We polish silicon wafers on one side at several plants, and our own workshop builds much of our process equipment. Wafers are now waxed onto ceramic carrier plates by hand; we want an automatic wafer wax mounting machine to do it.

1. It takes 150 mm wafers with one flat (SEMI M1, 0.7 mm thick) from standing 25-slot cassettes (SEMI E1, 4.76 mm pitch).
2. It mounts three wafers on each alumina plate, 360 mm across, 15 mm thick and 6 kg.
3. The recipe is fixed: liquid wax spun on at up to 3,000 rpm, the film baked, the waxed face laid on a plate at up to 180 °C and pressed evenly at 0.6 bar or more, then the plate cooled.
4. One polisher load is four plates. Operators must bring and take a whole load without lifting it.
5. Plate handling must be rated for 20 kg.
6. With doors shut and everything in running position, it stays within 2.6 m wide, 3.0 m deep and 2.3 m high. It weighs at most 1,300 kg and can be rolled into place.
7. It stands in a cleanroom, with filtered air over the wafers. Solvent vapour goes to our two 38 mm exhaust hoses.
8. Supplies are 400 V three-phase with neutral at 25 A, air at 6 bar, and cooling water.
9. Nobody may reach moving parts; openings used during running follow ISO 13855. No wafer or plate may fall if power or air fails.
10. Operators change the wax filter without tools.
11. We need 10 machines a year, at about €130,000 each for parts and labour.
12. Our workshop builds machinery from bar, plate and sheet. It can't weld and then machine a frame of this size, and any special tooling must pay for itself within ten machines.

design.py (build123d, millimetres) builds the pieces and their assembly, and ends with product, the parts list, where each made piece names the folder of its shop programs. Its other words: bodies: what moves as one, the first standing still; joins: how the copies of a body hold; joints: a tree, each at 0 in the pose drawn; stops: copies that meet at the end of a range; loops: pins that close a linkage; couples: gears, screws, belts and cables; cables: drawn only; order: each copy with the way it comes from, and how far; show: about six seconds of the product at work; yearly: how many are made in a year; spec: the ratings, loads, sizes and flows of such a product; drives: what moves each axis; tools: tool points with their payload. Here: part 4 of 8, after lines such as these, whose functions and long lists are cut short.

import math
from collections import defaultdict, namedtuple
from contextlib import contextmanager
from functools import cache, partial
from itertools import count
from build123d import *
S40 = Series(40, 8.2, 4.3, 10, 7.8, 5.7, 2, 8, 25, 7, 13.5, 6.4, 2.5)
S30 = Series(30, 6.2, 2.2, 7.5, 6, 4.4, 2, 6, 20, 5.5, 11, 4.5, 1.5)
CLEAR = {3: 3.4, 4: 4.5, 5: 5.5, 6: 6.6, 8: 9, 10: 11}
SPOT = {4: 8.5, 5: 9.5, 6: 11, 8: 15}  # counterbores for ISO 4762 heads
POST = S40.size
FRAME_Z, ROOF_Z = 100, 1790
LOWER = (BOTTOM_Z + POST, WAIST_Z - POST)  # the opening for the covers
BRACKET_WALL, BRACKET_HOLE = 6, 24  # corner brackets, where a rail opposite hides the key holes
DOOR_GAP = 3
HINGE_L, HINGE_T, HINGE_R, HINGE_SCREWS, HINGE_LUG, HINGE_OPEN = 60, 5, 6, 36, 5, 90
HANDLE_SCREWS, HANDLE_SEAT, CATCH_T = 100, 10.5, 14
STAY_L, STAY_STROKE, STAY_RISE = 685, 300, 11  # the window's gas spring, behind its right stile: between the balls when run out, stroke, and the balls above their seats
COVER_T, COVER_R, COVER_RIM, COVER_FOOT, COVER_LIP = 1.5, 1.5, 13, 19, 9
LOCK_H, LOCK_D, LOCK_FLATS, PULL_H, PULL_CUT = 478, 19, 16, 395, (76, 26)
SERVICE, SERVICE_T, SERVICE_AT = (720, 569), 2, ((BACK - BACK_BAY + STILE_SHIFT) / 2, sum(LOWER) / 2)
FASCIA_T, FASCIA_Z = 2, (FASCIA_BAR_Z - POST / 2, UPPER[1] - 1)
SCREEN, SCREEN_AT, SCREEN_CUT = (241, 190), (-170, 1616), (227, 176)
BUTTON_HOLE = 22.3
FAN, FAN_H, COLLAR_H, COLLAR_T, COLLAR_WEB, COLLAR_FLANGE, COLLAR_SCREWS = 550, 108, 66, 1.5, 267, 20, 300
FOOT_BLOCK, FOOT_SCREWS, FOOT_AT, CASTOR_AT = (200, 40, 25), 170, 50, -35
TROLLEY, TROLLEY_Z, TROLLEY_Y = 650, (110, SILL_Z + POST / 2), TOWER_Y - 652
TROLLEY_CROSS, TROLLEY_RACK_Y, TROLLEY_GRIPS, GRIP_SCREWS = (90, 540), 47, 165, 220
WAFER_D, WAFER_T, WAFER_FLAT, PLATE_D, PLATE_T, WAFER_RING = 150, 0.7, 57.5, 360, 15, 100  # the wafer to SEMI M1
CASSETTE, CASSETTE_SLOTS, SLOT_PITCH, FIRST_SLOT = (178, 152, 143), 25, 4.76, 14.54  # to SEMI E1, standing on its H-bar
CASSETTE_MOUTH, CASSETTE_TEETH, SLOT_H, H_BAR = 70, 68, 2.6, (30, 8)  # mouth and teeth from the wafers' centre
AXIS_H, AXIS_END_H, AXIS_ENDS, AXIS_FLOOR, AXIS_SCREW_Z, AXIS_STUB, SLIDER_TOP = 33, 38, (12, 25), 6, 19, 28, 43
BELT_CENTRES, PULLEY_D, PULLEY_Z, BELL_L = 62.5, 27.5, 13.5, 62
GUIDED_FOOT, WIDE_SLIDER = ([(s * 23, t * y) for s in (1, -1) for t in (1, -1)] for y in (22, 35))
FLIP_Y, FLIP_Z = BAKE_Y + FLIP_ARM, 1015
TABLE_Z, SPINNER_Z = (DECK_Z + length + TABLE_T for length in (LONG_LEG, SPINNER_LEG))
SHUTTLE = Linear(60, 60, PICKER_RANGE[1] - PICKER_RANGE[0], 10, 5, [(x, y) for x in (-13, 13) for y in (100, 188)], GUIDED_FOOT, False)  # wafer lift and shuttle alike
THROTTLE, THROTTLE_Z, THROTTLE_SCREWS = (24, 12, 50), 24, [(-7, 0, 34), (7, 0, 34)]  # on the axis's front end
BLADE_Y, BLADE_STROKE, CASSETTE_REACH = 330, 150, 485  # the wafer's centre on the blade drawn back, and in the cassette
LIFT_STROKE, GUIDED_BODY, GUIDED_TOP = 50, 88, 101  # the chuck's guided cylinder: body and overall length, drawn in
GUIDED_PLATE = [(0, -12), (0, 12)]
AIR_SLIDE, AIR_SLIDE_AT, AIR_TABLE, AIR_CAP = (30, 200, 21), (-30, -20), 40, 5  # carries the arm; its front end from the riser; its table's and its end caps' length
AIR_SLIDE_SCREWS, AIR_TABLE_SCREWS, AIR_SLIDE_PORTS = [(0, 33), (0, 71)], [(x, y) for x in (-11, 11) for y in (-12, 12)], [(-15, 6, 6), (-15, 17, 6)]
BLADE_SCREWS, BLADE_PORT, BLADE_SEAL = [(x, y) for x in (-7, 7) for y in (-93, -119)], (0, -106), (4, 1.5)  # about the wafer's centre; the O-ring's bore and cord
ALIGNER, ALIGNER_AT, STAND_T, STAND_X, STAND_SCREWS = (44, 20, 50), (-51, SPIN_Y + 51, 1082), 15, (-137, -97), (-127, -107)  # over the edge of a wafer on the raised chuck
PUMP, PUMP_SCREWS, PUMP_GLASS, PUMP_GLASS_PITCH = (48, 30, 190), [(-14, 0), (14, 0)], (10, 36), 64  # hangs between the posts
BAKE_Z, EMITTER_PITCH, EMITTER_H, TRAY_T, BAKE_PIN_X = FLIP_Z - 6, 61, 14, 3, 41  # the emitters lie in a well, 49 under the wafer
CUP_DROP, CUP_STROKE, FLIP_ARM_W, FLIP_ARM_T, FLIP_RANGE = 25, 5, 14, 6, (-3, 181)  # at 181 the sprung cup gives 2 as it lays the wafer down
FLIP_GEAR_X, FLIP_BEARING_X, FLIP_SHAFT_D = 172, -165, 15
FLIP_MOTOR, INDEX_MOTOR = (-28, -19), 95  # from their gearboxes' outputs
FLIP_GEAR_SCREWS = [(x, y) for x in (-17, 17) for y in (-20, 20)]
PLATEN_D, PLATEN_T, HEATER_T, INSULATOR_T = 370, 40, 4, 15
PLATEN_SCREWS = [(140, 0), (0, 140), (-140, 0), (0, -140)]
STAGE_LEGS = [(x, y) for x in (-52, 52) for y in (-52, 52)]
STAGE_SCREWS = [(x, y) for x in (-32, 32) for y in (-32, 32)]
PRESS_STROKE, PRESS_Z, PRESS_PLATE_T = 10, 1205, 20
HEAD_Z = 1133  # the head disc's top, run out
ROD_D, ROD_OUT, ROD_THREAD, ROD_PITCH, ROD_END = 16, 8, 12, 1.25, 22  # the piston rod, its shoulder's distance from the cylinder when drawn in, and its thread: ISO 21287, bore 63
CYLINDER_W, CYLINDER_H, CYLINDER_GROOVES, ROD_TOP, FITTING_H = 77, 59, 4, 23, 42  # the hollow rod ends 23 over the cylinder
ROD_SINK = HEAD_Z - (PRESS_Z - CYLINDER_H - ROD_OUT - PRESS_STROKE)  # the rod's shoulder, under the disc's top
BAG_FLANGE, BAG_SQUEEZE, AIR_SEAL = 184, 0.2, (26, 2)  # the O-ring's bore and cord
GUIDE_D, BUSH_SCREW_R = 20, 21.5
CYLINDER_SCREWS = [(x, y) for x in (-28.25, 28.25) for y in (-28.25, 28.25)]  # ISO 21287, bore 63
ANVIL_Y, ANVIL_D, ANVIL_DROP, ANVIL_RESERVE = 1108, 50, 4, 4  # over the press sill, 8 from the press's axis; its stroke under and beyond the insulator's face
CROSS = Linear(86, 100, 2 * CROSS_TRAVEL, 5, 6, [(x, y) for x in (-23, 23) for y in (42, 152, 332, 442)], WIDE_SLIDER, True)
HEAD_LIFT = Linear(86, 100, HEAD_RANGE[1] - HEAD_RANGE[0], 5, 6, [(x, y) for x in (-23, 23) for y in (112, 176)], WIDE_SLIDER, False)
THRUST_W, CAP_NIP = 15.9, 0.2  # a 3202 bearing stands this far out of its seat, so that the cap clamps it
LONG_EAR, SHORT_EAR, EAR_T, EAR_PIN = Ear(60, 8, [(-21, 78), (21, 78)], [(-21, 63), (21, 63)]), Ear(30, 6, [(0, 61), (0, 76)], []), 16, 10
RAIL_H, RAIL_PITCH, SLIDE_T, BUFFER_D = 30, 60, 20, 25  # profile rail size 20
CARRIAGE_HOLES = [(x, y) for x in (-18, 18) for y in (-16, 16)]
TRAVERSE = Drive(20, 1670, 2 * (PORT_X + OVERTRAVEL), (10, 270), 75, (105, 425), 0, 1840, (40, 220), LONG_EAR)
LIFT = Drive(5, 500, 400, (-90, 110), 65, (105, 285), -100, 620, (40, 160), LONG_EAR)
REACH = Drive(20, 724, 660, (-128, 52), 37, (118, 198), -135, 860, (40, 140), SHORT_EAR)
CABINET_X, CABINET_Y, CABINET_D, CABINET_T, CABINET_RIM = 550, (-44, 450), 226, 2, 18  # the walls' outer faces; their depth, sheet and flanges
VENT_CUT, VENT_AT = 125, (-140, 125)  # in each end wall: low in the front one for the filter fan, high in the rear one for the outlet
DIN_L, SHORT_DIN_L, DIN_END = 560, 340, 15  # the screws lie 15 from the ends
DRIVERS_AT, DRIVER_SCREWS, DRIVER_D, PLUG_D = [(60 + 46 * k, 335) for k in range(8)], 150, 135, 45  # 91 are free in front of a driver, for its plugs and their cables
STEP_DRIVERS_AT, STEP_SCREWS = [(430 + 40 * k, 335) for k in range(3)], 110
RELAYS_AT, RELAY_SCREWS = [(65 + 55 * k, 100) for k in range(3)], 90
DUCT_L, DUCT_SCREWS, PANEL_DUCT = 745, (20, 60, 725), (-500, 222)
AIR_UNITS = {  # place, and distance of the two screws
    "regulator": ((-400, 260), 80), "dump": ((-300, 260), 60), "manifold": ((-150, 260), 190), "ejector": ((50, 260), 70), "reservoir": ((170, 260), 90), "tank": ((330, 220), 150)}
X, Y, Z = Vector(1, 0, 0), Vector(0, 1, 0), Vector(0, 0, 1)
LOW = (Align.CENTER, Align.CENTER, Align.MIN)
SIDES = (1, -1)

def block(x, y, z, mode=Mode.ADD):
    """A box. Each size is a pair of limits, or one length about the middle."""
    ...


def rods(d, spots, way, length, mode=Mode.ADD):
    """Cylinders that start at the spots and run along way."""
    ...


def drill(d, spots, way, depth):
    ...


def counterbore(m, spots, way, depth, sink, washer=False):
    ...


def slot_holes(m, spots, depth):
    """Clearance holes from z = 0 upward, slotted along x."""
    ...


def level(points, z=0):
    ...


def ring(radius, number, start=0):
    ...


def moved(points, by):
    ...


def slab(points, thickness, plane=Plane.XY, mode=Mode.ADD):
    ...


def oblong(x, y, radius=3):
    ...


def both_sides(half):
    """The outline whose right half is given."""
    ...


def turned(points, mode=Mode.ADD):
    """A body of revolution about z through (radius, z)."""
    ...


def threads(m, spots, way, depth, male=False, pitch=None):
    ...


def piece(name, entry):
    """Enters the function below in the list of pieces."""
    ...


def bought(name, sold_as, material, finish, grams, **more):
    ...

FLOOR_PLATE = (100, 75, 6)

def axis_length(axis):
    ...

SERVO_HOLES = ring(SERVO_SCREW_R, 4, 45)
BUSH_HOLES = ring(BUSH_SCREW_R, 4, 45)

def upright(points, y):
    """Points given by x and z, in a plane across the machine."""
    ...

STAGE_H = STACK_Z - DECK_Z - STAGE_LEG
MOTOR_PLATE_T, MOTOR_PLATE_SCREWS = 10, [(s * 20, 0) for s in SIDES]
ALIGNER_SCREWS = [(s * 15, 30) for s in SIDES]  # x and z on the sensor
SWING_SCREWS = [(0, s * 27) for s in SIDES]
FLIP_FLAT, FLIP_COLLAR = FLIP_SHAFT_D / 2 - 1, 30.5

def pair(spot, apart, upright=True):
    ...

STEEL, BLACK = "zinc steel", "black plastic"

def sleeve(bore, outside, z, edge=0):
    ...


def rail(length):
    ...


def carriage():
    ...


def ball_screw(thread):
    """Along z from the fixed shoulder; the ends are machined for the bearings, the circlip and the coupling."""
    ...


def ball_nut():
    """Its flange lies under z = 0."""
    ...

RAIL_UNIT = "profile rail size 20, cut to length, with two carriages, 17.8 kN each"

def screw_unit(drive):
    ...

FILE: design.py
def axis_parts(name, drive):
    return (bought(f"{name} rail", RAIL_UNIT, "bearing steel", "ground steel", round(2.21 * drive.rail_length))(lambda: rail(drive.rail_length)),
            bought(f"{name} screw", screw_unit(drive), "bearing steel", "bright steel", round(2.4 * drive.thread),
                   threads=threads(20, [(0, 0, 0)], Z, drive.thread, True, drive.lead) + threads(15, [(0, 0, -28)], Z, 28 - THRUST_W, True, 1))(lambda: ball_screw(drive.thread)))


def axis_nut(name, drive):
    return bought(f"{name} nut", screw_unit(drive), "bearing steel", "grey steel", 382, threads=threads(20, [(0, 0, -10)], Z, 47, pitch=drive.lead))(ball_nut)


make_traverse_rail, make_traverse_screw = axis_parts("Traverse", TRAVERSE)
make_lift_rail, make_lift_screw = axis_parts("Lift", LIFT)
make_reach_rail, make_reach_screw = axis_parts("Reach", REACH)
make_traverse_nut, make_lift_nut = axis_nut("Traverse", TRAVERSE), axis_nut("Lift", LIFT)  # the reach has the traverse's lead, and its nut
make_rail_carriage = bought("Rail carriage", RAIL_UNIT, "bearing steel", "ground steel", 300, threads=threads(5, level(CARRIAGE_HOLES, RAIL_H), -Z, 6))(carriage)

AXIS_SCREW_D, AXIS_JOURNAL = 16, 14


def axis_run(axis):
    """The open length between the two end blocks."""
    return AXIS_ENDS[0], axis_length(axis) - AXIS_ENDS[1]


def motor_holes(axis):
    """In the bell that takes a servo in line, or in the end that takes a motor plate."""
    return upright(moved(SERVO_HOLES if axis.in_line else MOTOR_PLATE_SCREWS, (0, AXIS_SCREW_Z)), axis_length(axis) + BELL_L * axis.in_line)


def axis_guide(axis):
    """The screw's two ball bearings lie in the end blocks, and are not drawn"""
    length, run = axis_length(axis), axis_run(axis)
    with BuildPart() as part:
        block(axis.width, (0, length), (0, AXIS_END_H))
        block(axis.width, run, (AXIS_H, AXIS_END_H), Mode.SUBTRACT)
        block(axis.width - 22, run, (AXIS_FLOOR, AXIS_H), Mode.SUBTRACT)
        block(axis.width - 16, run, (20, 26), Mode.SUBTRACT)
        if axis.in_line:
            block(60, (length, length + BELL_L), (AXIS_SCREW_Z - 30, AXIS_SCREW_Z + 30))
            drill(50, [(0, length + BELL_L, AXIS_SCREW_Z)], -Y, BELL_L - 4)
            block(30, (length + 8, length + BELL_L - 10), (AXIS_SCREW_Z, AXIS_SCREW_Z + 30), Mode.SUBTRACT)  # for the coupling's key
        drill(AXIS_JOURNAL + 0.06, [(0, 2, AXIS_SCREW_Z)], Y, length + 4)
        drill(CLEAR[axis.m], level(axis.floor), Z, AXIS_FLOOR)
        drill(5, motor_holes(axis), -Y, 12)
        if axis is SHUTTLE:
            drill(4, THROTTLE_SCREWS, Y, 10)
    return part.part


def axis_screw(axis):
    """Its end takes a pulley like the servo's, or the coupling."""
    (first, last), length, r, journal = axis_run(axis), axis_length(axis), AXIS_SCREW_D / 2, AXIS_JOURNAL / 2
    stub = 6 if axis.in_line else journal
    with BuildPart() as part:
        turned([(0, 3), (journal, 3), (journal, first + 0.1), (r, first + 0.1), (r, last - 0.1), (journal, last - 0.1), (journal, length), (0, length)])
        rods(2 * stub, [(0, 0, length)], Z, AXIS_STUB)
    return part.part


def axis_slider(axis):
    with BuildPart() as part:
        block(axis.width - 22.1, axis.slider, (9.8, SLIDER_TOP))
        block(axis.width - 16.1, axis.slider, (20.05, 25.95))
        block(axis.width - 4, axis.slider, (AXIS_H + 1, SLIDER_TOP))
        drill(AXIS_SCREW_D, [(0, -axis.slider / 2, AXIS_SCREW_Z)], Y, axis.slider)
        drill(axis.m, level(axis.holes, SLIDER_TOP), -Z, SLIDER_TAPS[axis.m])
    return part.part


SLIDER_TAPS = {5: 9, 6: 14}


def axis_unit(axis):
    return f"ball screw axis {axis.width} wide, screw {AXIS_SCREW_D} x {axis.lead} in two angular contact ball bearings, stroke to order"


def linear_parts(name, axis):
    """Guide and screw."""
    length, (first, last) = axis_length(axis), axis_run(axis)
    ends = threads(5, motor_holes(axis), -Y, 12) + threads(4, THROTTLE_SCREWS, Y, 10) * (axis is SHUTTLE)
    return (bought(f"{name} guide", axis_unit(axis), "steel", "grey steel", round(0.105 * axis.width * length, -1), threads=ends)(lambda: axis_guide(axis)),
            bought(f"{name} screw", axis_unit(axis), "bearing steel", "bright steel", round(1.5 * length, -1), threads=threads(AXIS_SCREW_D, [(0, 0, first)], Z, last - first, True, axis.lead))(lambda: axis_screw(axis)))


def linear_slider(name, axis):
    nut = threads(AXIS_SCREW_D, [(0, -axis.slider / 2, AXIS_SCREW_Z)], Y, axis.slider, pitch=axis.lead)
    return bought(f"{name} slider", axis_unit(axis), "steel", "ground steel", round(0.12 * axis.width * axis.slider, -1),
                  threads=threads(axis.m, level(axis.holes, SLIDER_TOP), -Z, SLIDER_TAPS[axis.m]) + nut)(lambda: axis_slider(axis))


make_shuttle_guide, make_shuttle_screw = linear_parts("Shuttle", SHUTTLE)  # the wafer lift is the same axis
make_cross_guide, make_cross_screw = linear_parts("Cross", CROSS)
make_head_lift_guide, make_head_lift_screw = linear_parts("Head lift", HEAD_LIFT)
make_shuttle_slider, make_cross_slider = linear_slider("Shuttle", SHUTTLE), linear_slider("Cross", CROSS)
SHUTTLE_PARTS = (make_shuttle_guide, make_shuttle_screw, make_shuttle_slider)
CROSS_PARTS, HEAD_LIFT_PARTS = (make_cross_guide, make_cross_screw, make_cross_slider), (make_head_lift_guide, make_head_lift_screw, make_cross_slider)


def pulley(bore):
    r = PULLEY_D / 2
    with BuildPart() as part:
        turned([(bore / 2, 0), (r + 2, 0), (r + 2, 1), (r, 1), (r, 11), (r + 2, 11), (r + 2, 12), (r - 2, 12), (r - 2, 17), (bore / 2, 17)])
    return part.part


@bought("Motor pulley", "timing pulley 5M, 18 teeth, clamp hub, bore 14", "aluminium", "anodised aluminium", 19)
def make_motor_pulley():
    return pulley(14)


@bought("Axis belt", "timing belt 5M, 215 x 9", "rubber CR", "black rubber", 5)
def make_axis_belt():
    with BuildPart() as part:
        with BuildSketch():
            SlotCenterToCenter(BELT_CENTRES, PULLEY_D + 3, rotation=90)
            SlotCenterToCenter(BELT_CENTRES, PULLEY_D, rotation=90, mode=Mode.SUBTRACT)
        extrude(amount=9)
    return part.part


def guided_body(bore, width, depth):
    with BuildPart() as part:
        block(56, depth, (0, 6))
        block(width, depth, (0, GUIDED_BODY))
        drill(CLEAR[5], level(GUIDED_FOOT), Z, 6)
        drill(10.1, [(0, s * (depth / 2 - 10), 10) for s in SIDES], Z, GUIDED_BODY)
        drill(bore + 0.1, [(0, 0, 20)], Z, LIFT_STROKE + 8)
        drill(8.1, [(0, 0, 20)], Z, GUIDED_BODY)
    return part.part


def guided_rod(bore, depth):
    with BuildPart() as part:
        block(28, depth - 2, (GUIDED_TOP - 8, GUIDED_TOP))
        rods(10, [(0, s * (depth / 2 - 10), 13) for s in SIDES], Z, GUIDED_TOP - 20)
        rods(8, [(0, 0, 20)], Z, GUIDED_TOP - 27)
        rods(bore, [(0, 0, 20)], Z, 8)
        drill(5, level(GUIDED_PLATE, GUIDED_TOP), -Z, 8)
    return part.part


def guided(name, bore, width, depth, grams):
    unit = f"guided air cylinder {bore} x {LIFT_STROKE} with foot plate and reed switches"
    return (bought(f"{name} body", unit, "aluminium", "anodised aluminium", 0.65 * grams)(lambda: guided_body(bore, width, depth)),
            bought(f"{name} rod", unit, "steel", "chrome", 0.35 * grams, threads=threads(5, level(GUIDED_PLATE, GUIDED_TOP), -Z, 8))(lambda: guided_rod(bore, depth)))


make_chuck_lift_body, make_chuck_lift_rod = guided("Chuck lift", 25, 36, 84, 1100)

AIR_SLIDE_UNIT = f"long-stroke air slide table, bore 12, stroke {BLADE_STROKE}, ball guide, with rubber bumpers and reed switches"


def air_slide_rail(play):
    return both_sides([(6 + play, 12), (6 + play, 15 - play), (8 + play, 15 - play), (8 + play, 17.5 + play)])


@bought("Air slide body", AIR_SLIDE_UNIT, "steel", "bright aluminium", 480, threads=threads(4, level(AIR_SLIDE_SCREWS), Z, 9) + threads(5, AIR_SLIDE_PORTS, X, 5))
def make_air_slide_body():
    """Along y from its front end."""
    width, length, high = AIR_SLIDE
    with BuildPart() as part:
        block(width, (0, length), (0, 12))
        slab(air_slide_rail(0), length, Plane.XZ.offset(-length))
        for y in (0, length - AIR_CAP):
            block(width, (y, y + AIR_CAP), (0, high - 2))
        drill(4, level(AIR_SLIDE_SCREWS), Z, 9)
        drill(5, AIR_SLIDE_PORTS, X, 5)
    return part.part


@bought("Air slide table", AIR_SLIDE_UNIT, "steel", "ground steel", 60, threads=threads(3, level(AIR_TABLE_SCREWS, AIR_SLIDE[2]), -Z, 7))
def make_air_slide_table():
    width, _, high = AIR_SLIDE
    with BuildPart() as part:
        block(width, AIR_TABLE, (12.5, high))
        slab(air_slide_rail(0.05), AIR_TABLE, Plane.XZ.offset(-AIR_TABLE / 2), Mode.SUBTRACT)
        drill(3, level(AIR_TABLE_SCREWS, high), -Z, 7)
    return part.part


@bought("Aligner", "laser line sensor for edges, 50 off the work, line 20 long, 0.02 mm, class 1, 24 V 3 W", "aluminium", "black paint", 90)
def make_aligner():
    """Looks down from z = 0. While the chuck turns once it finds the wafer's flat and how far it lies off centre"""
    width, depth, high = ALIGNER
    with BuildPart() as part:
        block(width, depth, (0, high))
        block(width - 10, depth - 8, (0, 0.5), Mode.SUBTRACT)  # window
        drill(CLEAR[4], [(x, -depth / 2, z) for x, z in ALIGNER_SCREWS], Y, depth)
    return part.part


CUP_UNIT = "suction cup 24, FKM, on a sprung level compensator M8, stroke 5, 2 N, with side port; its spring is inside"


@bought("Cup holder", CUP_UNIT, "stainless steel", "stainless steel", 12, threads=threads(8, [(0, 0, 0)], -Z, FLIP_ARM_T, True))
def make_cup_holder():
    with BuildPart() as part:
        turned([(2.05, -FLIP_ARM_T), (4, -FLIP_ARM_T), (4, 0), (6.5, 0), (6.5, 12), (2.05, 12), (2.05, 10), (3.55, 10), (3.55, 8 - CUP_STROKE), (2.05, 8 - CUP_STROKE)])
    return part.part


@bought("Suction cup", CUP_UNIT, "stainless steel", "black rubber", 5)
def make_suction_cup():
    """With its stem."""
    with BuildPart() as part:
        turned([(0, -4), (2, -4), (2, 8), (3.5, 8), (3.5, 10), (2, 10), (2, CUP_DROP - 7), (5, CUP_DROP - 7), (5, CUP_DROP - 4), (12, CUP_DROP - 1), (12, CUP_DROP), (10, CUP_DROP), (3, CUP_DROP - 2), (0, CUP_DROP - 2)])
    return part.part


PRESS_UNIT = f"compact air cylinder to ISO 21287, bore 63, stroke {PRESS_STROKE}, hollow through rod, magnetic piston, 1750 N at 6 bar"
CYLINDER_CAP = 15


@bought("Press cylinder", PRESS_UNIT, "aluminium", "grey paint", 560, threads=threads(8, level(CYLINDER_SCREWS), -Z, 17))
def make_press_cylinder():
    """Hangs under z = 0."""
    pitch = CYLINDER_H / (CYLINDER_GROOVES + 1)
    with BuildPart() as part:
        slab(oblong(CYLINDER_W, CYLINDER_W, 6), -CYLINDER_H)
        with BuildSketch(*[Plane.XY.offset(-pitch * (k + 1)) for k in range(CYLINDER_GROOVES)]):
            Rectangle(CYLINDER_W, CYLINDER_W)
            RectangleRounded(CYLINDER_W - 7, CYLINDER_W - 7, 4, mode=Mode.SUBTRACT)
        extrude(amount=3, both=True, mode=Mode.SUBTRACT)
        drill(63.1, [(0, 0, -CYLINDER_CAP)], -Z, CYLINDER_H - 2 * CYLINDER_CAP)
        drill(ROD_D + 0.1, [(0, 0, 0)], -Z, CYLINDER_H)
        drill(8, level(CYLINDER_SCREWS), -Z, 17)
    return part.part


@bought("Press rod", PRESS_UNIT, "steel", "chrome", 420, threads=threads(ROD_THREAD, [(0, 0, HEAD_Z - ROD_SINK - PRESS_Z)], -Z, ROD_END, True, ROD_PITCH) + threads(10, [(0, 0, ROD_TOP)], -Z, 13))
def make_press_rod():
    """Run out. The air bag is fed through it."""
    shoulder, low, high = HEAD_Z - ROD_SINK - PRESS_Z, CYLINDER_CAP - CYLINDER_H, -CYLINDER_CAP - PRESS_STROKE
    r, stud, tip = ROD_D / 2, ROD_THREAD / 2, shoulder - ROD_END
    with BuildPart() as part:
        turned([(3, tip), (stud, tip), (stud, shoulder), (r, shoulder), (r, low), (31.5, low), (31.5, high), (r, high), (r, ROD_TOP), (3, ROD_TOP)])
        drill(10, [(0, 0, ROD_TOP)], -Z, 13)
    return part.part


def guide_shaft(length):
    with BuildPart() as part:
        r = GUIDE_D / 2 - 0.02
        turned([(0, 0), (r, 0), (r, length - 1), (r - 1, length), (0, length)])
        drill(8, [(0, 0, 0)], Z, 20)
    return part.part


@bought("Chuck guide", "hardened and ground shaft 20 g6 x 190, tapped M8", "steel", "chrome", 460, threads=threads(8, [(0, 0, 0)], Z, 20))
def make_chuck_guide():
    return guide_shaft(190)


@bought("Ball bush", "flanged linear ball bush 20 x 32 x 42", "steel", "ground steel", 180)
def make_ball_bush():
    with BuildPart() as part:
        turned([(GUIDE_D / 2, -34), (16, -34), (16, 0), (27, 0), (27, 8), (GUIDE_D / 2, 8)])
        drill(CLEAR[5], level(BUSH_HOLES), Z, 8)
    return part.part


STAGE_UNIT = "hollow rotary table gearbox 130, 18:1, crossed-roller bearing, with size 23 stepper and home sensor"

@bought("Index gearbox", STAGE_UNIT, "aluminium", "black paint", 2200)
def make_index_gearbox():
    motor = Location((0, INDEX_MOTOR)) * stepper()
    with BuildPart() as part:
        slab(both_sides([(65, -65, 8), (65, 65, 8), (32, 65), (32, 125, 8)]), STAGE_H - 10)
        turned([(0, 0), (30.05, 0), (30.05, 19.95), (45.05, 19.95), (45.05, 35.05), (30.05, 35.05), (30.05, STAGE_H), (0, STAGE_H)], Mode.SUBTRACT)
        counterbore(8, level(STAGE_LEGS, STAGE_H - 10), -Z, STAGE_H, 5)
        add(motor)
    return part.part


@bought("Index output", STAGE_UNIT, "steel", "ground steel", 700, threads=threads(6, level(STAGE_SCREWS, STAGE_H), -Z, 9.5))
def make_index_output():
    with BuildPart() as part:
        turned([(20, 0), (30, 0), (30, 20), (45, 20), (45, 35), (30, 35), (30, STAGE_H - 9.5), (57, STAGE_H - 9.5), (57, STAGE_H), (20, STAGE_H)])
        drill(6, level(STAGE_SCREWS, STAGE_H), -Z, 9.5)
    return part.part


# The anvil rises with 20 N until it meets the insulator, in the middle of its stroke, and locks there before the press comes down: at any heat and wear the index bearing takes
# no tilting moment. The press's 1750 N, taken as 1870 N for a high line pressure, ask 1870 x 100 / 92 = 2030 N of it
ANVIL_UNIT = f"pneumatic work support {ANVIL_D}, air cylinder with collet lock, stroke {ANVIL_DROP + ANVIL_RESERVE}, bears 3000 N at 6 bar, M8 stud"


@bought("Anvil body", ANVIL_UNIT, "steel", "nickel", 620, threads=threads(8, [(0, 0, 0)], -Z, 14, True))
def make_anvil_body():
    r, top, low, high = ANVIL_D / 2, STAGE_H - 12, 14 - ANVIL_DROP, 20 + ANVIL_RESERVE
    with BuildPart() as part:
        turned([(0, -14), (4, -14), (4, 0), (r, 0), (r, top), (8.05, top), (8.05, high), (12.05, high), (12.05, low), (0, low)])
    return part.part


@bought("Anvil plunger", ANVIL_UNIT, "steel", "ground steel", 95)
def make_anvil_plunger():
    with BuildPart() as part:
        turned([(0, 14), (12, 14), (12, 20), (8, 20), (8, STAGE_H - 6), (12, STAGE_H - 6), (12, STAGE_H - 0.5), (11.5, STAGE_H), (0, STAGE_H)])
    return part.part


def stepper():
    """NEMA 23, behind z = 0."""
    with BuildPart() as part:
        slab(oblong(56.4, 56.4, 5), -10)
        slab(oblong(55, 55, 12), -56)
        slab(oblong(56.4, 56.4, 5), 10, Plane.XY.offset(-56))
    return part.part


FLIP_UNIT = "worm gearbox 30:1, hollow output 15, with size 23 stepper and end sensors"


@bought("Flip gearbox", FLIP_UNIT, "aluminium", "black paint", 1250, threads=threads(6, level(FLIP_GEAR_SCREWS, TABLE_Z - FLIP_Z), Z, 12))
def make_flip_gearbox():
    motor = on((0, *FLIP_MOTOR), Y) * stepper()
    with BuildPart() as part:
        slab(both_sides([(28, TABLE_Z - FLIP_Z), (28, 28, 14)]), 50, Plane.YZ.offset(-25))
        drill(20.1, [(-25, 0, 0)], X, 50)
        drill(40.1, [(-6.05, 0, 0)], X, 12.1)
        drill(6, level(FLIP_GEAR_SCREWS, TABLE_Z - FLIP_Z), Z, 12)
        add(motor)
    return part.part


@bought("Flip output", FLIP_UNIT, "bronze", "bright steel", 180, threads=threads(5, [(15, 0, FLIP_COLLAR)], -X, 9))
def make_flip_output():
    with BuildPart() as part:
        turned([(FLIP_SHAFT_D / 2, -25), (10, -25), (10, -6), (20, -6), (20, 6), (10, 6), (10, 26), (15, 26), (15, 35), (FLIP_SHAFT_D / 2, 35)])
        drill(5, [(15, 0, FLIP_COLLAR)], -X, 12)
    return part.part


SWING_UNIT = "air rotary actuator, double vane, size 20, 90 degrees, 1.4 N m at 6 bar"


@bought("Swing actuator", SWING_UNIT, "aluminium", "anodised aluminium", 190)
def make_swing_actuator():
    with BuildPart() as part:
        slab(oblong(44, 66, 8), 5)
        rods(42, [(0, 0, 0)], Z, 42)
        drill(CLEAR[5], level(SWING_SCREWS), Z, 5)
        drill(6.15, [(0, 0, 0)], Z, 10)
        drill(20.1, [(0, 0, 9.95)], Z, 22.1)
    return part.part


@bought("Swing vane", SWING_UNIT, "steel", "bright steel", 50)
def make_swing_vane():
    with BuildPart() as part:
        turned([(0, -40), (3.03, -40), (3.03, 10), (10, 10), (10, 32), (0, 32)])
        block((2.5, 4), 8, (-40, -26), Mode.SUBTRACT)
    return part.part


make_ear_pin = bought("Ear pin", "slotted spring pin ISO 8752, 10 x 32", "spring steel", "blackened steel", 12)(lambda: sleeve(6, EAR_PIN + 0.06, (0, 2 * EAR_T), 0.6))
make_spring_pin = bought("Spring pin", "slotted spring pin ISO 8752, 3 x 16", "spring steel", "blackened steel", 0.5)(lambda: sleeve(1.8, 3.06, (0, 16), 0.2))


@bought("Wax valve", "dispensing valve with suck-back and needle, air operated", "stainless steel", "stainless steel", 130, threads=threads(10, [(0, 0, 0)], -Z, 10, True))
def make_wax_valve():
    with BuildPart() as part:
        turned([(0, -37), (1, -37), (1, -18), (3, -14), (3, -10), (5, -10), (5, 0), (11, 0), (11, 40), (7, 44), (7, 52), (0, 52)])
    return part.part


@bought("Emitter", "flat ceramic infrared emitter 122 x 60, 230 V 250 W, with thermocouple and thermal cut-out", "ceramic", "white", 130, threads=threads(5, [(0, 0, 0)], Z, 10))
def make_emitter():
    with BuildPart() as part:
        slab(oblong(60, 122, 4), 12, Plane.XY.offset(EMITTER_H - 12))
        slab(oblong(15, 41, 7), EMITTER_H - 12)
        drill(5, [(0, 0, 0)], Z, 10)
    return part.part


def under_platen():
    with BuildPart() as part:
        Cylinder(PLATEN_D / 2 - 10, HEATER_T, align=LOW)
        rods(20, [(0, 0, 0)], -Z, 14)  # the leads or pipes leave here
        drill(8, level(PLATEN_SCREWS), Z, HEATER_T)
    return part.part


make_heater = bought("Heater", "mica heating plate 350, 400 V 3000 W, with thermocouple, thermostat 200 C and thermal fuse 216 C", "stainless steel", "stainless steel", 1400)(under_platen)
make_cold_plate = bought("Cold plate", "roll-bonded water cooling plate 350", "aluminium", "aluminium", 900)(under_platen)


@bought("Carrier plate", "alumina carrier plate 360 x 15", "ceramic", "#efeadc", 5950, prop=True)
def make_carrier_plate():
    r = PLATE_D / 2
    with BuildPart() as part:
        turned([(0, 0), (r - 1, 0), (r, 1), (r, PLATE_T - 1), (r - 1, PLATE_T), (0, PLATE_T)])
    return part.part


@bought("Wafer", "silicon wafer 150 mm to SEMI M1, flat 57.5", "silicon", "dark grey steel", 28, prop=True)
def make_wafer():
    """Its flat looks along y."""
    with BuildPart() as part:
        Cylinder(WAFER_D / 2, WAFER_T, align=LOW)
        block(WAFER_D, (math.sqrt(WAFER_D ** 2 - WAFER_FLAT ** 2) / 2, WAFER_D), (0, WAFER_T), Mode.SUBTRACT)
    return part.part


@bought("Cassette", "cassette to SEMI E1 for 25 wafers of 150 mm, pitch 4.76, with H-bar", "PC", "clear", 380, prop=True)
def make_cassette():
    """About the wafers' centre, with its mouth to the front; the blade takes the lowest wafer first"""
    (width, depth, height), mouth, teeth = CASSETTE, -CASSETTE_MOUTH, CASSETTE_TEETH
    wall = [(teeth, mouth), (width / 2, mouth), (width / 2, mouth + 6), (81, mouth + 6), (81, 20), (57, 62), (57, mouth + depth), (48, mouth + depth), (48, 52), (teeth, 28)]
    with BuildPart() as part:
        slab(wall, height)
        mirror(about=Plane.YZ)
        with BuildSketch(*[Plane.XY.offset(FIRST_SLOT + k * SLOT_PITCH - SLOT_H / 2) for k in range(CASSETTE_SLOTS)]):
            with Locations((0, -depth / 2)):
                SlotCenterToCenter(depth, WAFER_D + 2, rotation=90)
        extrude(amount=SLOT_H, mode=Mode.SUBTRACT)
        block(2 * teeth, H_BAR[0], (0, H_BAR[1]))
        slab(both_sides([(teeth, mouth), (teeth, 28), (48, 52)]), -4, Plane.XY.offset(height))  # end wall
    return part.part


def o_ring(name, bore, cord):
    def make():
        with BuildPart() as part:
            Torus((bore + cord) / 2, cord / 2)
        return part.part
    return piece(name, {"bought": f"ORING {bore}x{cord}", "material": "rubber FKM", "finish": "black rubber"})(make)


make_air_seal, make_blade_seal = o_ring("Air seal", *AIR_SEAL), o_ring("Blade seal", *BLADE_SEAL)


def elbow(m, d, thread):
    with BuildPart() as part:
        turned([(0, -thread), (m / 2, -thread), (m / 2, 0), (d / 2, 0), (d / 2, 1.5 * d), (0, 1.5 * d)])
        drill(m / 2, [(0, 0, -thread)], Z, thread + 1.5 * d)
    return part.part


make_small_fitting = bought("Small fitting", "push-in elbow M5 with captive gasket, for 4 mm tube", "brass", "nickel", 4, threads=threads(5, [(0, 0, 0)], -Z, 4, True))(lambda: elbow(5, 9, 4))


@bought("Bag fitting", "swivelling push-in fitting M10 with relief valve, for 6 mm tube", "brass", "#8c2a30 plastic", 55, threads=threads(10, [(0, 0, 0)], -Z, 10, True))
def make_bag_fitting():
    with BuildPart() as part:
        turned([(2.5, -10), (5, -10), (5, 0), (9, 0), (12, 4), (12, FITTING_H - 12), (8, FITTING_H - 7), (8, FITTING_H), (2.5, FITTING_H)])
    return part.part


@bought("Twin throttle", "twin one-way flow control block with push-in ports, for 4 mm tube", "brass", "brass", 90)
def make_twin_throttle():
    """Sets the air slide's two speeds; in the shuttle axis's frame."""
    width, depth, high = THROTTLE
    with BuildPart() as part:
        slab(oblong(width, (-depth, 0), 1), high, Plane.XY.offset(THROTTLE_Z))
        rods(10, [(0, -depth, THROTTLE_Z + high - z) for z in (8, 24)], -Y, 9)  # knobs
        drill(CLEAR[4], THROTTLE_SCREWS, -Y, depth)
    return part.part


@bought("Wax pump", "air-driven dosing pump for liquid wax, 0.5 to 5 ml a stroke, with three sight glasses", "stainless steel", "dark grey paint", 900, inside="chrome", threads=threads(5, level(PUMP_SCREWS), -Z, 12))
def make_wax_pump():
    """Hangs under z = 0; its ports are at the back."""
    width, depth, high = PUMP
    with BuildPart() as part:
        slab(oblong(width, depth), -high)
        with BuildSketch(Plane.XZ.offset(depth / 2)):
            with Locations((0, -high / 2)), GridLocations(1, PUMP_GLASS_PITCH, 1, 3):
                SlotOverall(*PUMP_GLASS[::-1], rotation=90)
        extrude(amount=-3, mode=Mode.SUBTRACT)
        drill(5, level(PUMP_SCREWS), -Z, 12)
    return part.part


# Door and cover fittings: z is outward from the face that they sit on


def hinge_leaf(moving, screw_x):
    """About the pin, which lies along y. The fixed leaf has two lugs that stop the door."""
    low, third = -HINGE_R, HINGE_L / 6
    side = 1 if moving else -1
    with BuildPart() as part:
        block((side * (HINGE_R + 0.3), side * (screw_x + 8)), HINGE_L - 2 * (HINGE_LUG + 0.2) * moving, (low, low + HINGE_T))
        for y0, y1 in [(-HINGE_L / 2, -third - 0.1), (third + 0.1, HINGE_L / 2)] if not moving else [(-third, third)]:
            rods(2 * HINGE_R - 0.1, [(0, y0, 0)], Y, y1 - y0)
            block((side * 2, side * (HINGE_R + 1)), (y0, y1), (low, low + HINGE_T))
        if moving:
            drill(5.1, [(0, -third, 0)], Y, 2 * third)
        else:
            for s in SIDES:
                block((-4, HINGE_R), (s * HINGE_L / 2, s * (HINGE_L / 2 - HINGE_LUG)), (0, 14))
            rods(5, [(0, -third - 1, 0)], Y, 2 * third + 2)
        with Locations(*[(side * screw_x, s * HINGE_SCREWS / 2, low + HINGE_T) for s in SIDES]):
            CounterSinkHole(CLEAR[5] / 2, 5.6, HINGE_T, 90)
    return part.part


DOOR_HINGE = "aluminium hinge 60 for slotted profile, with 90 degree stop"
FRAME_LEAF = (DOOR_GAP + POST) / 2
make_hinge_leaf = bought("Hinge leaf", DOOR_HINGE, "aluminium", "bright aluminium", 32)(lambda: hinge_leaf(False, FRAME_LEAF))
make_door_leaf = bought("Door leaf", DOOR_HINGE, "aluminium", "bright aluminium", 20)(lambda: hinge_leaf(True, (DOOR_GAP + S30.size) / 2))
make_window_leaf = bought("Window leaf", DOOR_HINGE, "aluminium", "bright aluminium", 24)(lambda: hinge_leaf(True, FRAME_LEAF))

# The open window asks 28 N m; its gas spring gives 150 N x 0.216 = 32 N m, and the hinges' stops take the rest. Under 15 degrees the spring pulls it shut
STAY_UNIT = f"gas spring 8/18, stroke {STAY_STROKE}, length {STAY_L}, 150 N, end-damped, ball sockets"


def ball_socket():
    """About its stud; the shank points along x."""
    rods(16, [(0, 0, STAY_RISE - 3)], Z, 10)
    rods(10, [(6, 0, STAY_RISE)], X, 14)
    with Locations((0, 0, STAY_RISE)):
        Sphere(5.1, mode=Mode.SUBTRACT)


@bought("Gas spring tube", STAY_UNIT, "mild steel S235", "black paint", 200)
def make_stay_tube():
    with BuildPart() as part:
        ball_socket()
        rods(18, [(20, 0, STAY_RISE)], X, STAY_STROKE + 42)
        drill(8.2, [(26, 0, STAY_RISE)], X, STAY_STROKE + 36)
    return part.part


@bought("Gas spring rod", STAY_UNIT, "steel", "chrome", 145)
def make_stay_rod():
    with BuildPart() as part:
        ball_socket()
        rods(8, [(20, 0, STAY_RISE)], X, STAY_L - STAY_STROKE - 48)
    return part.part


@bought("Gas spring stud", STAY_UNIT, "zinc steel", STEEL, 9, threads=threads(6, [(0, 0, 0)], -Z, 12.5, True))
def make_stay_stud():
    with BuildPart() as part:
        slab(ring(4.6, 6), 4)
        rods(5.4, [(0, 0, 0)], Z, STAY_RISE)
        rods(6, [(0, 0, 0)], -Z, 12.5)
        with Locations((0, 0, STAY_RISE)):
            Sphere(5)
    return part.part


@bought("Bow handle", "bow handle 100, screwed from the front", "aluminium", "bright aluminium", 45)
def make_bow_handle():
    half = HANDLE_SCREWS / 2
    with BuildPart() as part:
        slab(both_sides([(half - 7, 26, 6), (half - 7, 0), (half + 7, 0), (half + 7, 34, 12)]), 12, Plane.XZ.offset(-6))
        drill(CLEAR[4], [(s * half, 0, 0) for s in SIDES], Z, 34)
        drill(8, [(s * half, 0, HANDLE_SEAT) for s in SIDES], Z, 24)
    return part.part


def catch(nose):
    """Screwed to a rail's inner face at the origin; the magnet reaches behind the door at y = -38."""
    with BuildPart() as part:
        block(44, (-50, 8), (0, CATCH_T))
        block(44, (-50, -26), (-nose, 0))
        drill(CLEAR[5], [(0, 0, 0)], Z, CATCH_T)
    return part.part


# Each is sold with a striker that lies in the door's slot, and isn't drawn
make_door_catch = bought("Door catch", "magnetic guard lock with two-channel safety switch, 24 V 4 W", "PA6", "#3a3035 plastic", 150)(lambda: catch(POST - S30.size))
make_window_catch = bought("Window catch", "magnetic window guard lock with two-channel safety switch, 24 V 4 W", "PA6", "#3a3035 plastic", 140)(lambda: catch(FASCIA_T))
LOCK_UNIT = "quarter-turn cam lock 19 x 19, triangular insert 8, cam 34"


@bought("Lock barrel", LOCK_UNIT, "zinc die-cast", "chrome", 40, threads=threads(LOCK_D, [(0, 0, 0)], -Z, 14, True, 1))
def make_lock_barrel():
    with BuildPart() as part:
        rods(LOCK_D, [(0, 0, 0)], -Z, 14)
        block(LOCK_D, LOCK_FLATS, 40, Mode.INTERSECT)
        turned([(0, 0), (12, 0), (12, 3), (10, 5), (0, 5)])
        block(8, 8, (-25, -14))
        drill(15, [(0, 0, 1)], Z, 5)
        slab(ring(16 / 3, 3), 4, Plane.XY.offset(1))  # only its key turns it
    return part.part


@bought("Lock nut ring", LOCK_UNIT, "zinc steel", STEEL, 4, threads=threads(LOCK_D, [(0, 0, -COVER_T)], -Z, 3, pitch=1))
def make_lock_nut_ring():
    with BuildPart() as part:
        slab(ring(13.5, 6), -3, Plane.XY.offset(-COVER_T))
        drill(LOCK_D, [(0, 0, 0)], -Z, 6)
    return part.part


@bought("Lock cam", LOCK_UNIT, "zinc die-cast", STEEL, 32)
def make_lock_cam():
    with BuildPart() as part:
        slab(oblong(16, (-8, LOWER[1] - LOWER[0] - LOCK_H + 7)), 0.2 - S40.slot, Plane.XY.offset(S40.slot / 2 - POST / 2))
        chamfer(part.edges().filter_by(Plane.XY), 2)  # leads it into the slot
        block(8, 8, 60, Mode.SUBTRACT)
    return part.part


@bought("Cover stop", "push-in rubber stop for slot 8", "rubber EPDM", "black rubber", 4)
def make_cover_stop():
    """The cover's top rim shuts against it. Its head lies on z = 0, and the slot runs along x"""
    neck, head = S40.slot / 2, POST / 2 - COVER_RIM
    with BuildPart() as part:
        slab(both_sides([(neck - 1, -S40.lip - 3), (neck + 0.7, -S40.lip), (neck, -S40.lip), (neck, 0), (head, 0), (head, 8)]), 20, Plane.YZ.offset(-10))
    return part.part


@bought("Corner bracket", "die-cast corner bracket 40 x 40 for slot 8", "aluminium", "aluminium", 45)
def make_corner_bracket():
    """Its legs lie on x = 0 and z = 0."""
    with BuildPart() as part:
        slab([(0, 0), (POST - 2, 0), (POST - 2, BRACKET_WALL), (BRACKET_WALL, POST - 2), (0, POST - 2)], POST - 4, Plane.XZ.offset(2 - POST / 2))
        block((BRACKET_WALL, POST), POST - 12, (BRACKET_WALL, POST), Mode.SUBTRACT)
        drill(CLEAR[8], [(BRACKET_HOLE, 0, 0)], Z, BRACKET_WALL)
        drill(CLEAR[8], [(0, 0, BRACKET_HOLE)], X, BRACKET_WALL)
    return part.part


@bought("Flush pull", "snap-in flush pull 95 x 38, with two clamping screws", "ABS", "light grey plastic", 14, inside=BLACK)
def make_flush_pull():
    w, h = PULL_CUT[0] - 0.4, PULL_CUT[1] - 0.4
    with BuildPart() as part:
        slab(oblong(95, 38, 2), 3)
        rods(5, [(s * 43, 0, 3) for s in SIDES], Z, 1)  # screw heads
        block(w, h, (-18, 0))
        slab(both_sides([(h / 2, -6), (h / 2 + 0.7, -COVER_T - 0.05)]), 20, Plane.YZ.offset(-10))  # barbs
        block(w - 3, h - 3, (-16.5, 3), Mode.SUBTRACT)
    return part.part


GRIP_UNIT = "tube handle 220 with end brackets"


@bought("Grip bracket", GRIP_UNIT, "aluminium", "bright aluminium", 50)
def make_grip_bracket():
    with BuildPart() as part:
        slab(both_sides([(12, 0), (12, 52, 11)]), 20, Plane.YZ.offset(-10))
        drill(CLEAR[6], [(0, 0, 0)], Z, 52)
        drill(SPOT[6], [(0, 0, 10)], Z, 42)
        drill(16, [(-10, 0, 41)], X, 4)
    return part.part


@bought("Grip tube", GRIP_UNIT, "aluminium", BLACK, 80)
def make_grip_tube():
    with BuildPart() as part:
        rods(20, [(10 - GRIP_SCREWS / 2, 0, 41)], X, GRIP_SCREWS - 20)
        rods(16, [(6 - GRIP_SCREWS / 2, 0, 41)], X, GRIP_SCREWS - 12)
    return part.part


def castor_fork(stem, wheel, height, brake):
    axle, trail, half = wheel / 2 - height, 0.35 * wheel, 0.17 * wheel + 2
    with BuildPart() as part:
        turned([(0, -12), (19, -12), (21, -8), (21, -4), (17, 0), (stem / 2, 0), (stem / 2, 14), (0, 14)])
        for s in SIDES:
            slab([(-18, -11), (trail - 8, axle - 8, 5), (trail + 12, axle - 8, 5), (18, -11)], 2.5, Plane.XZ.offset(s * (half + 1.25) - 1.25))
        rods(8, [(trail, -half - 5, axle)], Y, 2 * half + 10)
        if brake:
            slab([(-16, -9), (-62, -28), (-62, -32), (-16, -13)], 2 * half, Plane.XZ.offset(-half))
    return part.part


def castor_wheel(wheel):
    r, half = wheel / 2, 0.17 * wheel + 1.9
    with BuildPart() as part:
        turned([(4.05, -half), (9, -half), (9, 2 - half), (r, 2 - half, 4), (r, half - 2, 4), (9, half - 2), (9, half), (4.05, half)])
    return part.part


def castor(name, unit, stem, wheel, height, brake, grams):
    return bought(f"{name} fork", unit, "zinc steel", STEEL, grams, threads=threads(stem, [(0, 0, 0)], Z, 14, True))(lambda: castor_fork(stem, wheel, height, brake))


CASTOR_UNIT, TROLLEY_CASTORS = "swivel castor 50, stem M12, 200 kg", "swivel castor 75, stem M10, 60 kg, the front pair with brake"
make_castor_fork = castor("Castor", CASTOR_UNIT, 12, 50, 72, False, 273)
make_trolley_castor_fork = castor("Trolley castor", TROLLEY_CASTORS, 10, 75, TROLLEY_Z[0], True, 292)
make_rear_castor_fork = castor("Rear castor", TROLLEY_CASTORS, 10, 75, TROLLEY_Z[0], False, 247)  # a pedal would meet the machine's foot
make_castor_wheel = bought("Castor wheel", CASTOR_UNIT, "PA6", "dark grey plastic", 147)(partial(castor_wheel, 50))
make_trolley_castor_wheel = bought("Trolley castor wheel", TROLLEY_CASTORS, "PA6", "dark grey plastic", 158)(partial(castor_wheel, 75))
CASTOR_AXLE, TROLLEY_AXLE = ((0.35 * wheel, 0, wheel / 2 - height) for wheel, height in ((50, 72), (75, TROLLEY_Z[0])))
FOOT_H = FRAME_Z - FOOT_BLOCK[2] - FLOOR_PLATE[2]


@bought("Levelling foot", "steel levelling foot M16, base 48, 800 kg", "zinc steel", STEEL, 230, threads=threads(16, [(0, 0, 24)], Z, FOOT_H - 4, True))
def make_levelling_foot():
    with BuildPart() as part:
        turned([(0, 0), (24, 0), (24, 5), (12, 14), (8, 14), (8, FOOT_H + 20), (0, FOOT_H + 20)])
        slab(ring(13.8, 6), 10, Plane.XY.offset(14))
    return part.part


NUTS = {5: (8, 4.7), 6: (10, 5.2), 16: (24, 14.8)}  # ISO 4032: across flats, height


def hexagon(m):
    return ring(NUTS[m][0] / math.sqrt(3), 6)


def nut(m):
    with BuildPart() as part:
        slab(hexagon(m), NUTS[m][1])
        drill(m, [(0, 0, 0)], Z, NUTS[m][1])
    return part.part


make_earth_nut, make_stay_nut, make_foot_nut = (piece(f"{name} nut", {"bought": f"ISO4032 M{m}"})(partial(nut, m)) for name, m in zip(("Earth", "Stay", "Foot"), NUTS))

FAN_UNIT = "fan filter unit 550 x 550, HEPA, 230 V 90 W"


@bought("Fan unit", FAN_UNIT, "painted steel", "white paint", 13000)
def make_fan_unit():
    half = FAN / 2
    with BuildPart() as part:
        slab(oblong(FAN, FAN, 2), FAN_H)
        block(2 * COLLAR_WEB - 6, 2 * COLLAR_WEB - 6, (-12, 0))  # the filter's frame drops into the collar
        block(FAN - 70, FAN - 70, (-12, -8), Mode.SUBTRACT)
        for d in range(100, 340, 40):  # the inlet grille
            turned([(d / 2, FAN_H - 3), (d / 2 + 13, FAN_H - 3), (d / 2 + 13, FAN_H), (d / 2, FAN_H)], Mode.SUBTRACT)
        for way in (X, -Y, -X):  # screw heads
            rods(9, [way * half + Z.cross(way) * step + Z * 35 for step in (-115, -20, 80)], way, 2)
        for s in SIDES:  # the corners' rivets
            rods(6, [(s * half, t * (half - 12), z) for t in SIDES for z in (16, FAN_H - 16)], X * s, 1.5)
    return part.part


@bought("Fan control", FAN_UNIT, "PA6", BLACK, 80)
def make_fan_control():
    """The speed setter."""
    with BuildPart() as part:
        block((FAN / 2, FAN / 2 + 5), (120, 168), (28, 80))
        for y in (128, 148):  # its two keys
            block((FAN / 2, FAN / 2 + 7), (y, y + 12), (48, 68))
    return part.part


@bought("Fan switch", FAN_UNIT, "PA6", "#8c2a3c plastic", 12)
def make_fan_switch():
    with BuildPart() as part:
        block((FAN / 2, FAN / 2 + 6), (205, 229), (40, 74))
    return part.part


@bought("Fan plug", FAN_UNIT, "PVC", BLACK, 30)
def make_fan_plug():
    with BuildPart() as part:
        block((FAN / 2 - 40, FAN / 2 + 10), (235, 259), (FAN_H, FAN_H + 20))
    return part.part


LIGHT_UNIT = "stack light 60, three tiers, 24 V 5 W, on pole with wall bracket"
LIGHT_OUT, LIGHT_BASE, LIGHT_TIER = 40, 170, 40
LIGHT_FOOT = 10


@bought("Light base", LIGHT_UNIT, "ABS", "#d9d8c6 plastic", 330)
def make_light_base():
    """About its screw; the pole stands off the post along x."""
    with BuildPart() as part:
        block((0, LIGHT_FOOT), 34, (-14, 24))
        block((0, LIGHT_OUT + 16), 34, (20, 24))
        rods(28, [(LIGHT_OUT, 0, 24)], Z, 14)
        rods(18, [(LIGHT_OUT, 0, 10)], Z, 90)
        rods(62, [(LIGHT_OUT, 0, 95)], Z, LIGHT_BASE - 95)
        drill(CLEAR[6], [(0, 0, 0)], X, LIGHT_FOOT)
    return part.part


def light_tier():
    with BuildPart() as part:
        Cylinder(30, LIGHT_TIER, align=LOW)
    return part.part


make_green_tier, make_amber_tier, make_red_tier = (bought(f"{name} tier", LIGHT_UNIT, "PC", colour, 50)(light_tier) for name, colour in (("Green", "#0f8a5f plastic"), ("Amber", "#e69a1e plastic"), ("Red", "#c0281e plastic")))

# Controls: the fascia's front is z = 0


def instrument(front, high, cut, depth, window, keys):
    with BuildPart() as part:
        slab(oblong(*front, 2), high)
        block(cut[0] - 0.6, cut[1] - 0.6, (-depth, 0))
        block(*window, (high - 1, high), Mode.SUBTRACT)
        if keys:
            with Locations((0, 8 - front[1] / 2, high)), GridLocations(window[0] / keys, 1, keys, 1):
                Box(window[0] / keys - 2.5, 6, 1.6)
    return part.part


def instrument_face(high, window):
    with BuildPart() as part:
        block(*window, (high - 1, high - 0.2))
    return part.part


def instrument_clamp(cut):
    with BuildPart() as part:
        block(cut[0] + 6, cut[1] + 6, (-FASCIA_T - 8, -FASCIA_T))
        block(cut[0] - 0.6, cut[1] - 0.6, 40, Mode.SUBTRACT)
    return part.part


def panel_instrument(name, unit, front, high, cut, depth, window, finishes, grams, keys=0):
    """Case, the polyester front film of the display, and the clamp frame behind the fascia."""
    return (bought(f"{name} case", unit, "ABS V0", finishes[0], grams)(lambda: instrument(front, high, cut, depth, window, keys)),
            bought(f"{name} display", unit, "PET", finishes[1], max(1, round(grams / 32)))(lambda: instrument_face(high, window)),
            bought(f"{name} clamp", unit, "ABS V0", "grey plastic", grams / 20)(lambda: instrument_clamp(cut)))


make_screen_case, make_screen_display, make_screen_clamp = panel_instrument("Screen", "touch screen 8.4 inch, 24 V 15 W", SCREEN, 6, SCREEN_CUT, 50, (176, 134), ("#4a4a4e plastic", "#77787a plastic"), 1500)
make_controller_case, make_controller_display, make_controller_clamp = panel_instrument(
    "Controller", "temperature controller, 48 x 48 front, 24 V, output for solid state relay", (48, 48), 11, (45, 45), 80, (40, (-4, 20)), ("#38383c plastic", "#5c5d60 plastic"), 110, 4)
make_readout_case, make_readout_display, make_readout_clamp = panel_instrument("Readout", "digital vacuum switch 30 x 30, 24 V", (31, 36), 7, (27, 27), 35, (24, (-2, 15)), ("#cfcfc6 plastic", "#55585a plastic"), 45, 3)
BUTTON_UNIT = "panel control 22 mm with contact block, 24 V"


@bought("Button bezel", BUTTON_UNIT, "PA6", "bright aluminium", 12, threads=threads(22, [(0, 0, 0)], -Z, 14, True, 1.5))
def make_button_bezel():
    with BuildPart() as part:
        turned([(0, -14), (11, -14), (11, 0), (14.75, 0), (14.75, 9), (13.5, 11), (11.25, 11), (11.25, 4), (0, 4)])
    return part.part


@bought("Contact block", BUTTON_UNIT, "PA6", "dark grey plastic", 33, threads=threads(22, [(0, 0, -FASCIA_T)], -Z, 13, pitch=1.5))
def make_contact_block():
    with BuildPart() as part:
        rods(29, [(0, 0, -FASCIA_T)], -Z, 14)
        block(30, 40, (-50, -16))
        drill(22, [(0, 0, -FASCIA_T)], -Z, 13)
    return part.part


def button_cap():
    with BuildPart() as part:
        turned([(0, 4), (11.25, 4), (11.25, 15, 1.5), (0, 15)])
    return part.part


make_orange_cap, make_black_cap, make_green_cap = (bought(f"{name} cap", BUTTON_UNIT, "PC", colour, 3)(button_cap) for name, colour in (("Orange", "#e8763c plastic"), ("Black", BLACK), ("Green", "#1f7a5c plastic")))


@bought("Key plug", BUTTON_UNIT, "brass", "nickel", 25)
def make_key_plug():
    """The key switch's plug, with its key in and the spare hanging from it."""
    with BuildPart() as part:
        turned([(0, 4), (11.25, 4), (11.25, 13), (8, 17), (0, 17)])
        slab([(-4, 17), (-4, 22), (-11, 26, 3), (-11, 42, 8), (11, 42, 8), (11, 26, 3), (4, 22), (4, 17)], 2, Plane.XZ.offset(-1))
        block(2, (-20, 0), (36, 38))
        slab(both_sides([(2.5, -62), (3.5, -38), (11, -33, 4), (11, -16, 8)]), 2, Plane.XY.offset(36))
    return part.part


@bought("Stop mushroom", BUTTON_UNIT, "PA6", "red plastic", 14)
def make_stop_mushroom():
    with BuildPart() as part:
        turned([(0, 4), (11.25, 4), (11.25, 20), (20, 20), (20, 32, 6), (0, 36)])
    return part.part


GUARD_T = 2


@bought("Stop guard", "emergency stop guard for 22 mm buttons", "PA6", "#f59a1e plastic", 35)
def make_stop_guard():
    """Clamped under the stop button's bezel; its hood is open at both sides."""
    with BuildPart() as part:
        slab(oblong(68, 72, 12), 42)
        slab(oblong(60, 64, 9), 42, Plane.XY.offset(GUARD_T), Mode.SUBTRACT)
        slab(both_sides([(16, 18, 6), (24, 44)]), 80, Plane.YZ.offset(-40), Mode.SUBTRACT)
        drill(BUTTON_HOLE, [(0, 0, 0)], Z, GUARD_T)
    return part.part


# Electrics and air in the base: the panel's face is z = 0


@bought("Wiring duct", "slotted wiring duct 25 x 40 with lid", "PVC", "#a9abb0 plastic", 260)
def make_wiring_duct():
    """Along x, on its floor."""
    with BuildPart() as part:
        block((0, DUCT_L), 40, (0, 25))
        block((0, DUCT_L), 36, (2, 23), Mode.SUBTRACT)
        with Locations((DUCT_L / 2, 0, 12)):
            with GridLocations(24, 1, 30, 1):
                Box(9, 40, 14, mode=Mode.SUBTRACT)
        slot_holes(5, [(x, 0) for x in DUCT_SCREWS], 2)
        drill(11, [(x, 0, 23) for x in DUCT_SCREWS], Z, 2)
    return part.part


def top_hat(length):
    with BuildPart() as part:
        slab(both_sides([(13.5, 0), (13.5, 6.5), (17.5, 6.5), (17.5, 7.5), (12.5, 7.5), (12.5, 1)]), length, Plane.YZ.offset(-length / 2))
        drill(CLEAR[4], level(pair((0, 0), length - 2 * DIN_END, False)), Z, 1)
    return part.part


make_din_rail, make_short_din_rail = (bought(name, f"top-hat rail 35 x 7.5 to EN 60715, {length} long", "zinc steel", STEEL, round(0.32 * length))(partial(top_hat, length))
                                      for name, length in (("DIN rail", DIN_L), ("Short DIN rail", SHORT_DIN_L)))


def vent_filter(depth):
    """Snaps into an end wall; its louvred flange lies on z = 0. Filter mat and fan wheel aren't drawn"""
    half = VENT_CUT / 2 - 0.2
    with BuildPart() as part:
        slab(oblong(VENT_CUT + 23, VENT_CUT + 23), 6)
        block(2 * half, 2 * half, (-depth, 0))
        slab(both_sides([(half, -8), (half + 0.7, -CABINET_T - 0.05)]), 40, Plane.YZ.offset(-20))  # barbs
        block(2 * half - 4, 2 * half - 4, (-depth, 0), Mode.SUBTRACT)
        with GridLocations(1, 10, 1, 12):
            Box(2 * half - 10, 6, 6, align=LOW, mode=Mode.SUBTRACT)
    return part.part


# The fan blows room air from under the base through the cabinet: 43 m3/h take 14 W/K, the 1.8 m2 of bare sheet 7 W/K, so that 250 W warm it by 12 K
FILTER_FAN_D = 58
make_filter_fan = bought("Filter fan", "snap-in filter fan for a 125 x 125 cut-out, 24 V 6 W, 43 m3/h through its outlet filter, IP54", "ABS V0", "light grey plastic", 480)(lambda: vent_filter(FILTER_FAN_D))
make_outlet_filter = bought("Outlet filter", "snap-in outlet filter for a 125 x 125 cut-out, IP54", "ABS V0", "light grey plastic", 130)(lambda: vent_filter(18))


def din_unit(width, height, depth):
    """A stepped housing whose two claws snap over the rail."""
    with BuildPart() as part:
        block(width, height, (7.5, 0.7 * depth))
        block(width, 0.55 * height, (7.5, depth))
        for s in SIDES:
            slab([(s * 17.6, 7.5), (s * 17.6, 6.45), (s * 16.9, 6.45), (s * 17.6, 3), (s * 19, 3), (s * 19, 7.5)], width, Plane.YZ.offset(-width / 2))
    return part.part


def on_din(name, sold_as, size, finish, grams):
    make = bought(name, sold_as, "PC-ABS V0", finish, grams)(lambda: din_unit(*size))
    make.size = size
    return make


make_power_supply = on_din("Power supply", "DIN rail power supply 230 V to 24 V 480 W, 20 A", (85, 125, 125), "aluminium", 1500)
make_sequencer = on_din("Sequencer", "programmable controller, 24 V, 64 inputs and outputs, motion bus", (220, 90, 85), "dark grey plastic", 1100)
make_safety_relay = on_din("Safety relay", "safety controller 24 V, six two-channel inputs, 8 ms, with instant and delayed outputs, and safe data over the motion bus", (45, 100, 115), "yellow plastic", 320)
make_contactor = on_din("Contactor", "contactor 3 pole 25 A, with two auxiliary contacts 10 A, coil 24 V", (45, 80, 95), "grey plastic", 480)
make_main_breaker = on_din("Main breaker", "circuit breaker with residual current protection, 4 pole 400 V 25 A, 30 mA", (72, 85, 72), "white plastic", 480)
make_drive_breaker = on_din("Drive breaker", "circuit breaker 3 pole 400 V 16 A", (54, 85, 72), "white plastic", 350)
make_breaker = on_din("Breaker", "circuit breaker 2 pole 230 V 10 A", (36, 85, 72), "white plastic", 230)
make_emitter_breaker = on_din("Emitter breaker", "circuit breaker 1 pole 230 V 4 A", (18, 85, 72), "white plastic", 120)
make_fuses = on_din("Fuses", "fuse terminals 24 V, row of 8, with fuses of 1 to 10 A", (60, 70, 60), "dark grey plastic", 160)
make_terminals = on_din("Terminals", "terminal blocks 4 mm2, row of 32, with earth terminals", (200, 56, 50), "grey plastic", 420)
make_signal_terminals = on_din("Signal terminals", "three-level terminal blocks 1.5 mm2, 3.5 wide, row of 80 for 240 cores, with screen clamps", (280, 97, 53), "grey plastic", 950)


def tabbed(width, height, depth, apart, fins=0, plugs=0):
    """A housing on a foot plate with two screw holes along y; plugs stand out of its front."""
    with BuildPart() as part:
        block(width, apart + 12, (0, 3))
        block(width, height, (0, depth))
        for k in range(fins):
            block((width / 2 - 10, width / 2), height, (10 + 12 * k, 17 + 12 * k), Mode.SUBTRACT)
        for k in range(plugs):
            block(16, (48 * k - height / 2, 48 * k + 38 - height / 2), (depth, depth + PLUG_D))
        drill(CLEAR[4], level(pair((0, 0), apart)), Z, 3)
    return part.part


make_servo_driver = bought("Servo driver", "servo driver 230 V 400 W, 9 A peak, safe torque off, safely limited speed and position, with its three plugs", "aluminium", "dark grey plastic", 900)(lambda: tabbed(42, 136, DRIVER_D, DRIVER_SCREWS, 6, 3))
make_step_driver = bought("Step driver", "stepper driver 24 V 3 A", "aluminium", "black paint", 280)(lambda: tabbed(34, 96, 76, STEP_SCREWS, 4))
make_heat_relay = bought("Heat relay", "solid state relay 400 V 25 A on heat sink", "aluminium", "black paint", 380)(lambda: tabbed(45, 76, 90, RELAY_SCREWS, 4))

def air_unit(kind, height, depth, bowl=(0, 0)):
    """A body between two screws along x, with a bowl or a bottle hanging under it."""
    apart = AIR_UNITS[kind][1]
    with BuildPart() as part:
        block(apart + 12, 24, (0, 3))
        block(apart - 16, height, (0, depth))
        if bowl[0]:
            rods(bowl[0], [(0, -height / 2, depth / 2)], -Y, bowl[1])
            rods(0.6 * bowl[0], [(0, height / 2, depth / 2)], Y, 30)
        drill(CLEAR[4], level(pair((0, 0), apart, False)), Z, 3)
    return part.part


make_regulator = bought("Regulator", "filter regulator G3/8 with lockable hand valve and pressure switch", "aluminium", "light grey paint", 900)(lambda: air_unit("regulator", 60, 66, (52, 110)))
make_dump_valve = bought("Dump valve", "monitored dump valve G3/8, 24 V", "aluminium", "light grey paint", 500)(lambda: air_unit("dump", 60, 60))
make_valve_manifold = bought("Valve manifold", "manifold of eight solenoid valves 24 V, with two pilot checks and precision regulator", "aluminium", "light grey paint", 1900)(lambda: air_unit("manifold", 110, 70))
make_ejector = bought("Ejector", "vacuum ejector with filter and check valve", "PBT", "grey plastic", 400)(lambda: air_unit("ejector", 120, 50))
make_reservoir = bought("Vacuum reservoir", "vacuum reservoir 0.4 l with three latching valves 24 V", "aluminium", "light grey paint", 600)(lambda: air_unit("reservoir", 60, 70, (56, 160)))
make_wax_tank = bought("Wax tank", "pressure tank 2 l for liquid wax, with regulator, relief valve, filter and level switch", "stainless steel", "stainless steel", 2800)(lambda: air_unit("tank", 20, 140, (130, 180)))


@bought("Board post", "hexagon standoff M3 x 8, male to female", "brass", "nickel", 1.5, threads=threads(3, [(0, 0, 0)], -Z, 5, True) + threads(3, [(0, 0, 8)], -Z, 6))
def make_board_post():
    with BuildPart() as part:
        slab(ring(3.1, 6), 8)
        rods(3, [(0, 0, 0)], -Z, 5)
        drill(3, [(0, 0, 8)], -Z, 6)
    return part.part


def bulkhead(m, bore, outside, high, inside):
    with BuildPart() as part:
        turned([(bore / 2, -inside), (m / 2, -inside), (m / 2, 0), (outside / 2, 0), (outside / 2, high / 3), (0.4 * outside, high), (bore / 2, high)])
    return part.part


def through_plate(name, unit, m, bore, outside, high, inside, finish, grams):
    """A fitting in the mains plate or the service plate, and its nut."""
    return (bought(name, unit, "PA6", finish, grams, threads=threads(m, [(0, 0, 0)], -Z, 10, True, 1.5))(lambda: bulkhead(m, bore, outside, high, inside)),
            bought(f"{name} nut", unit, "PA6", "grey plastic", 5, threads=threads(m, [(0, 0, -SERVICE_T)], -Z, 5, pitch=1.5))(lambda: sleeve(m, m + 8, (-SERVICE_T - 5, -SERVICE_T))))


make_mains_inlet, make_mains_inlet_nut = through_plate("Mains inlet", "mains inlet connector, 5 poles with earth, 400 V 25 A, M25 fixing", 25, 0, 34, 28, 24, "grey plastic", 70)
make_union, make_union_nut = through_plate("Union", "bulkhead push-in union M14 for 8 mm tube", 14, 8, 20, 16, 16, "nickel", 25)
make_isolator, make_isolator_nut = through_plate("Isolator", "lockable main switch 400 V 25 A, 22 mm fixing", 22, 0, 64, 34, 45, "red plastic", 160)
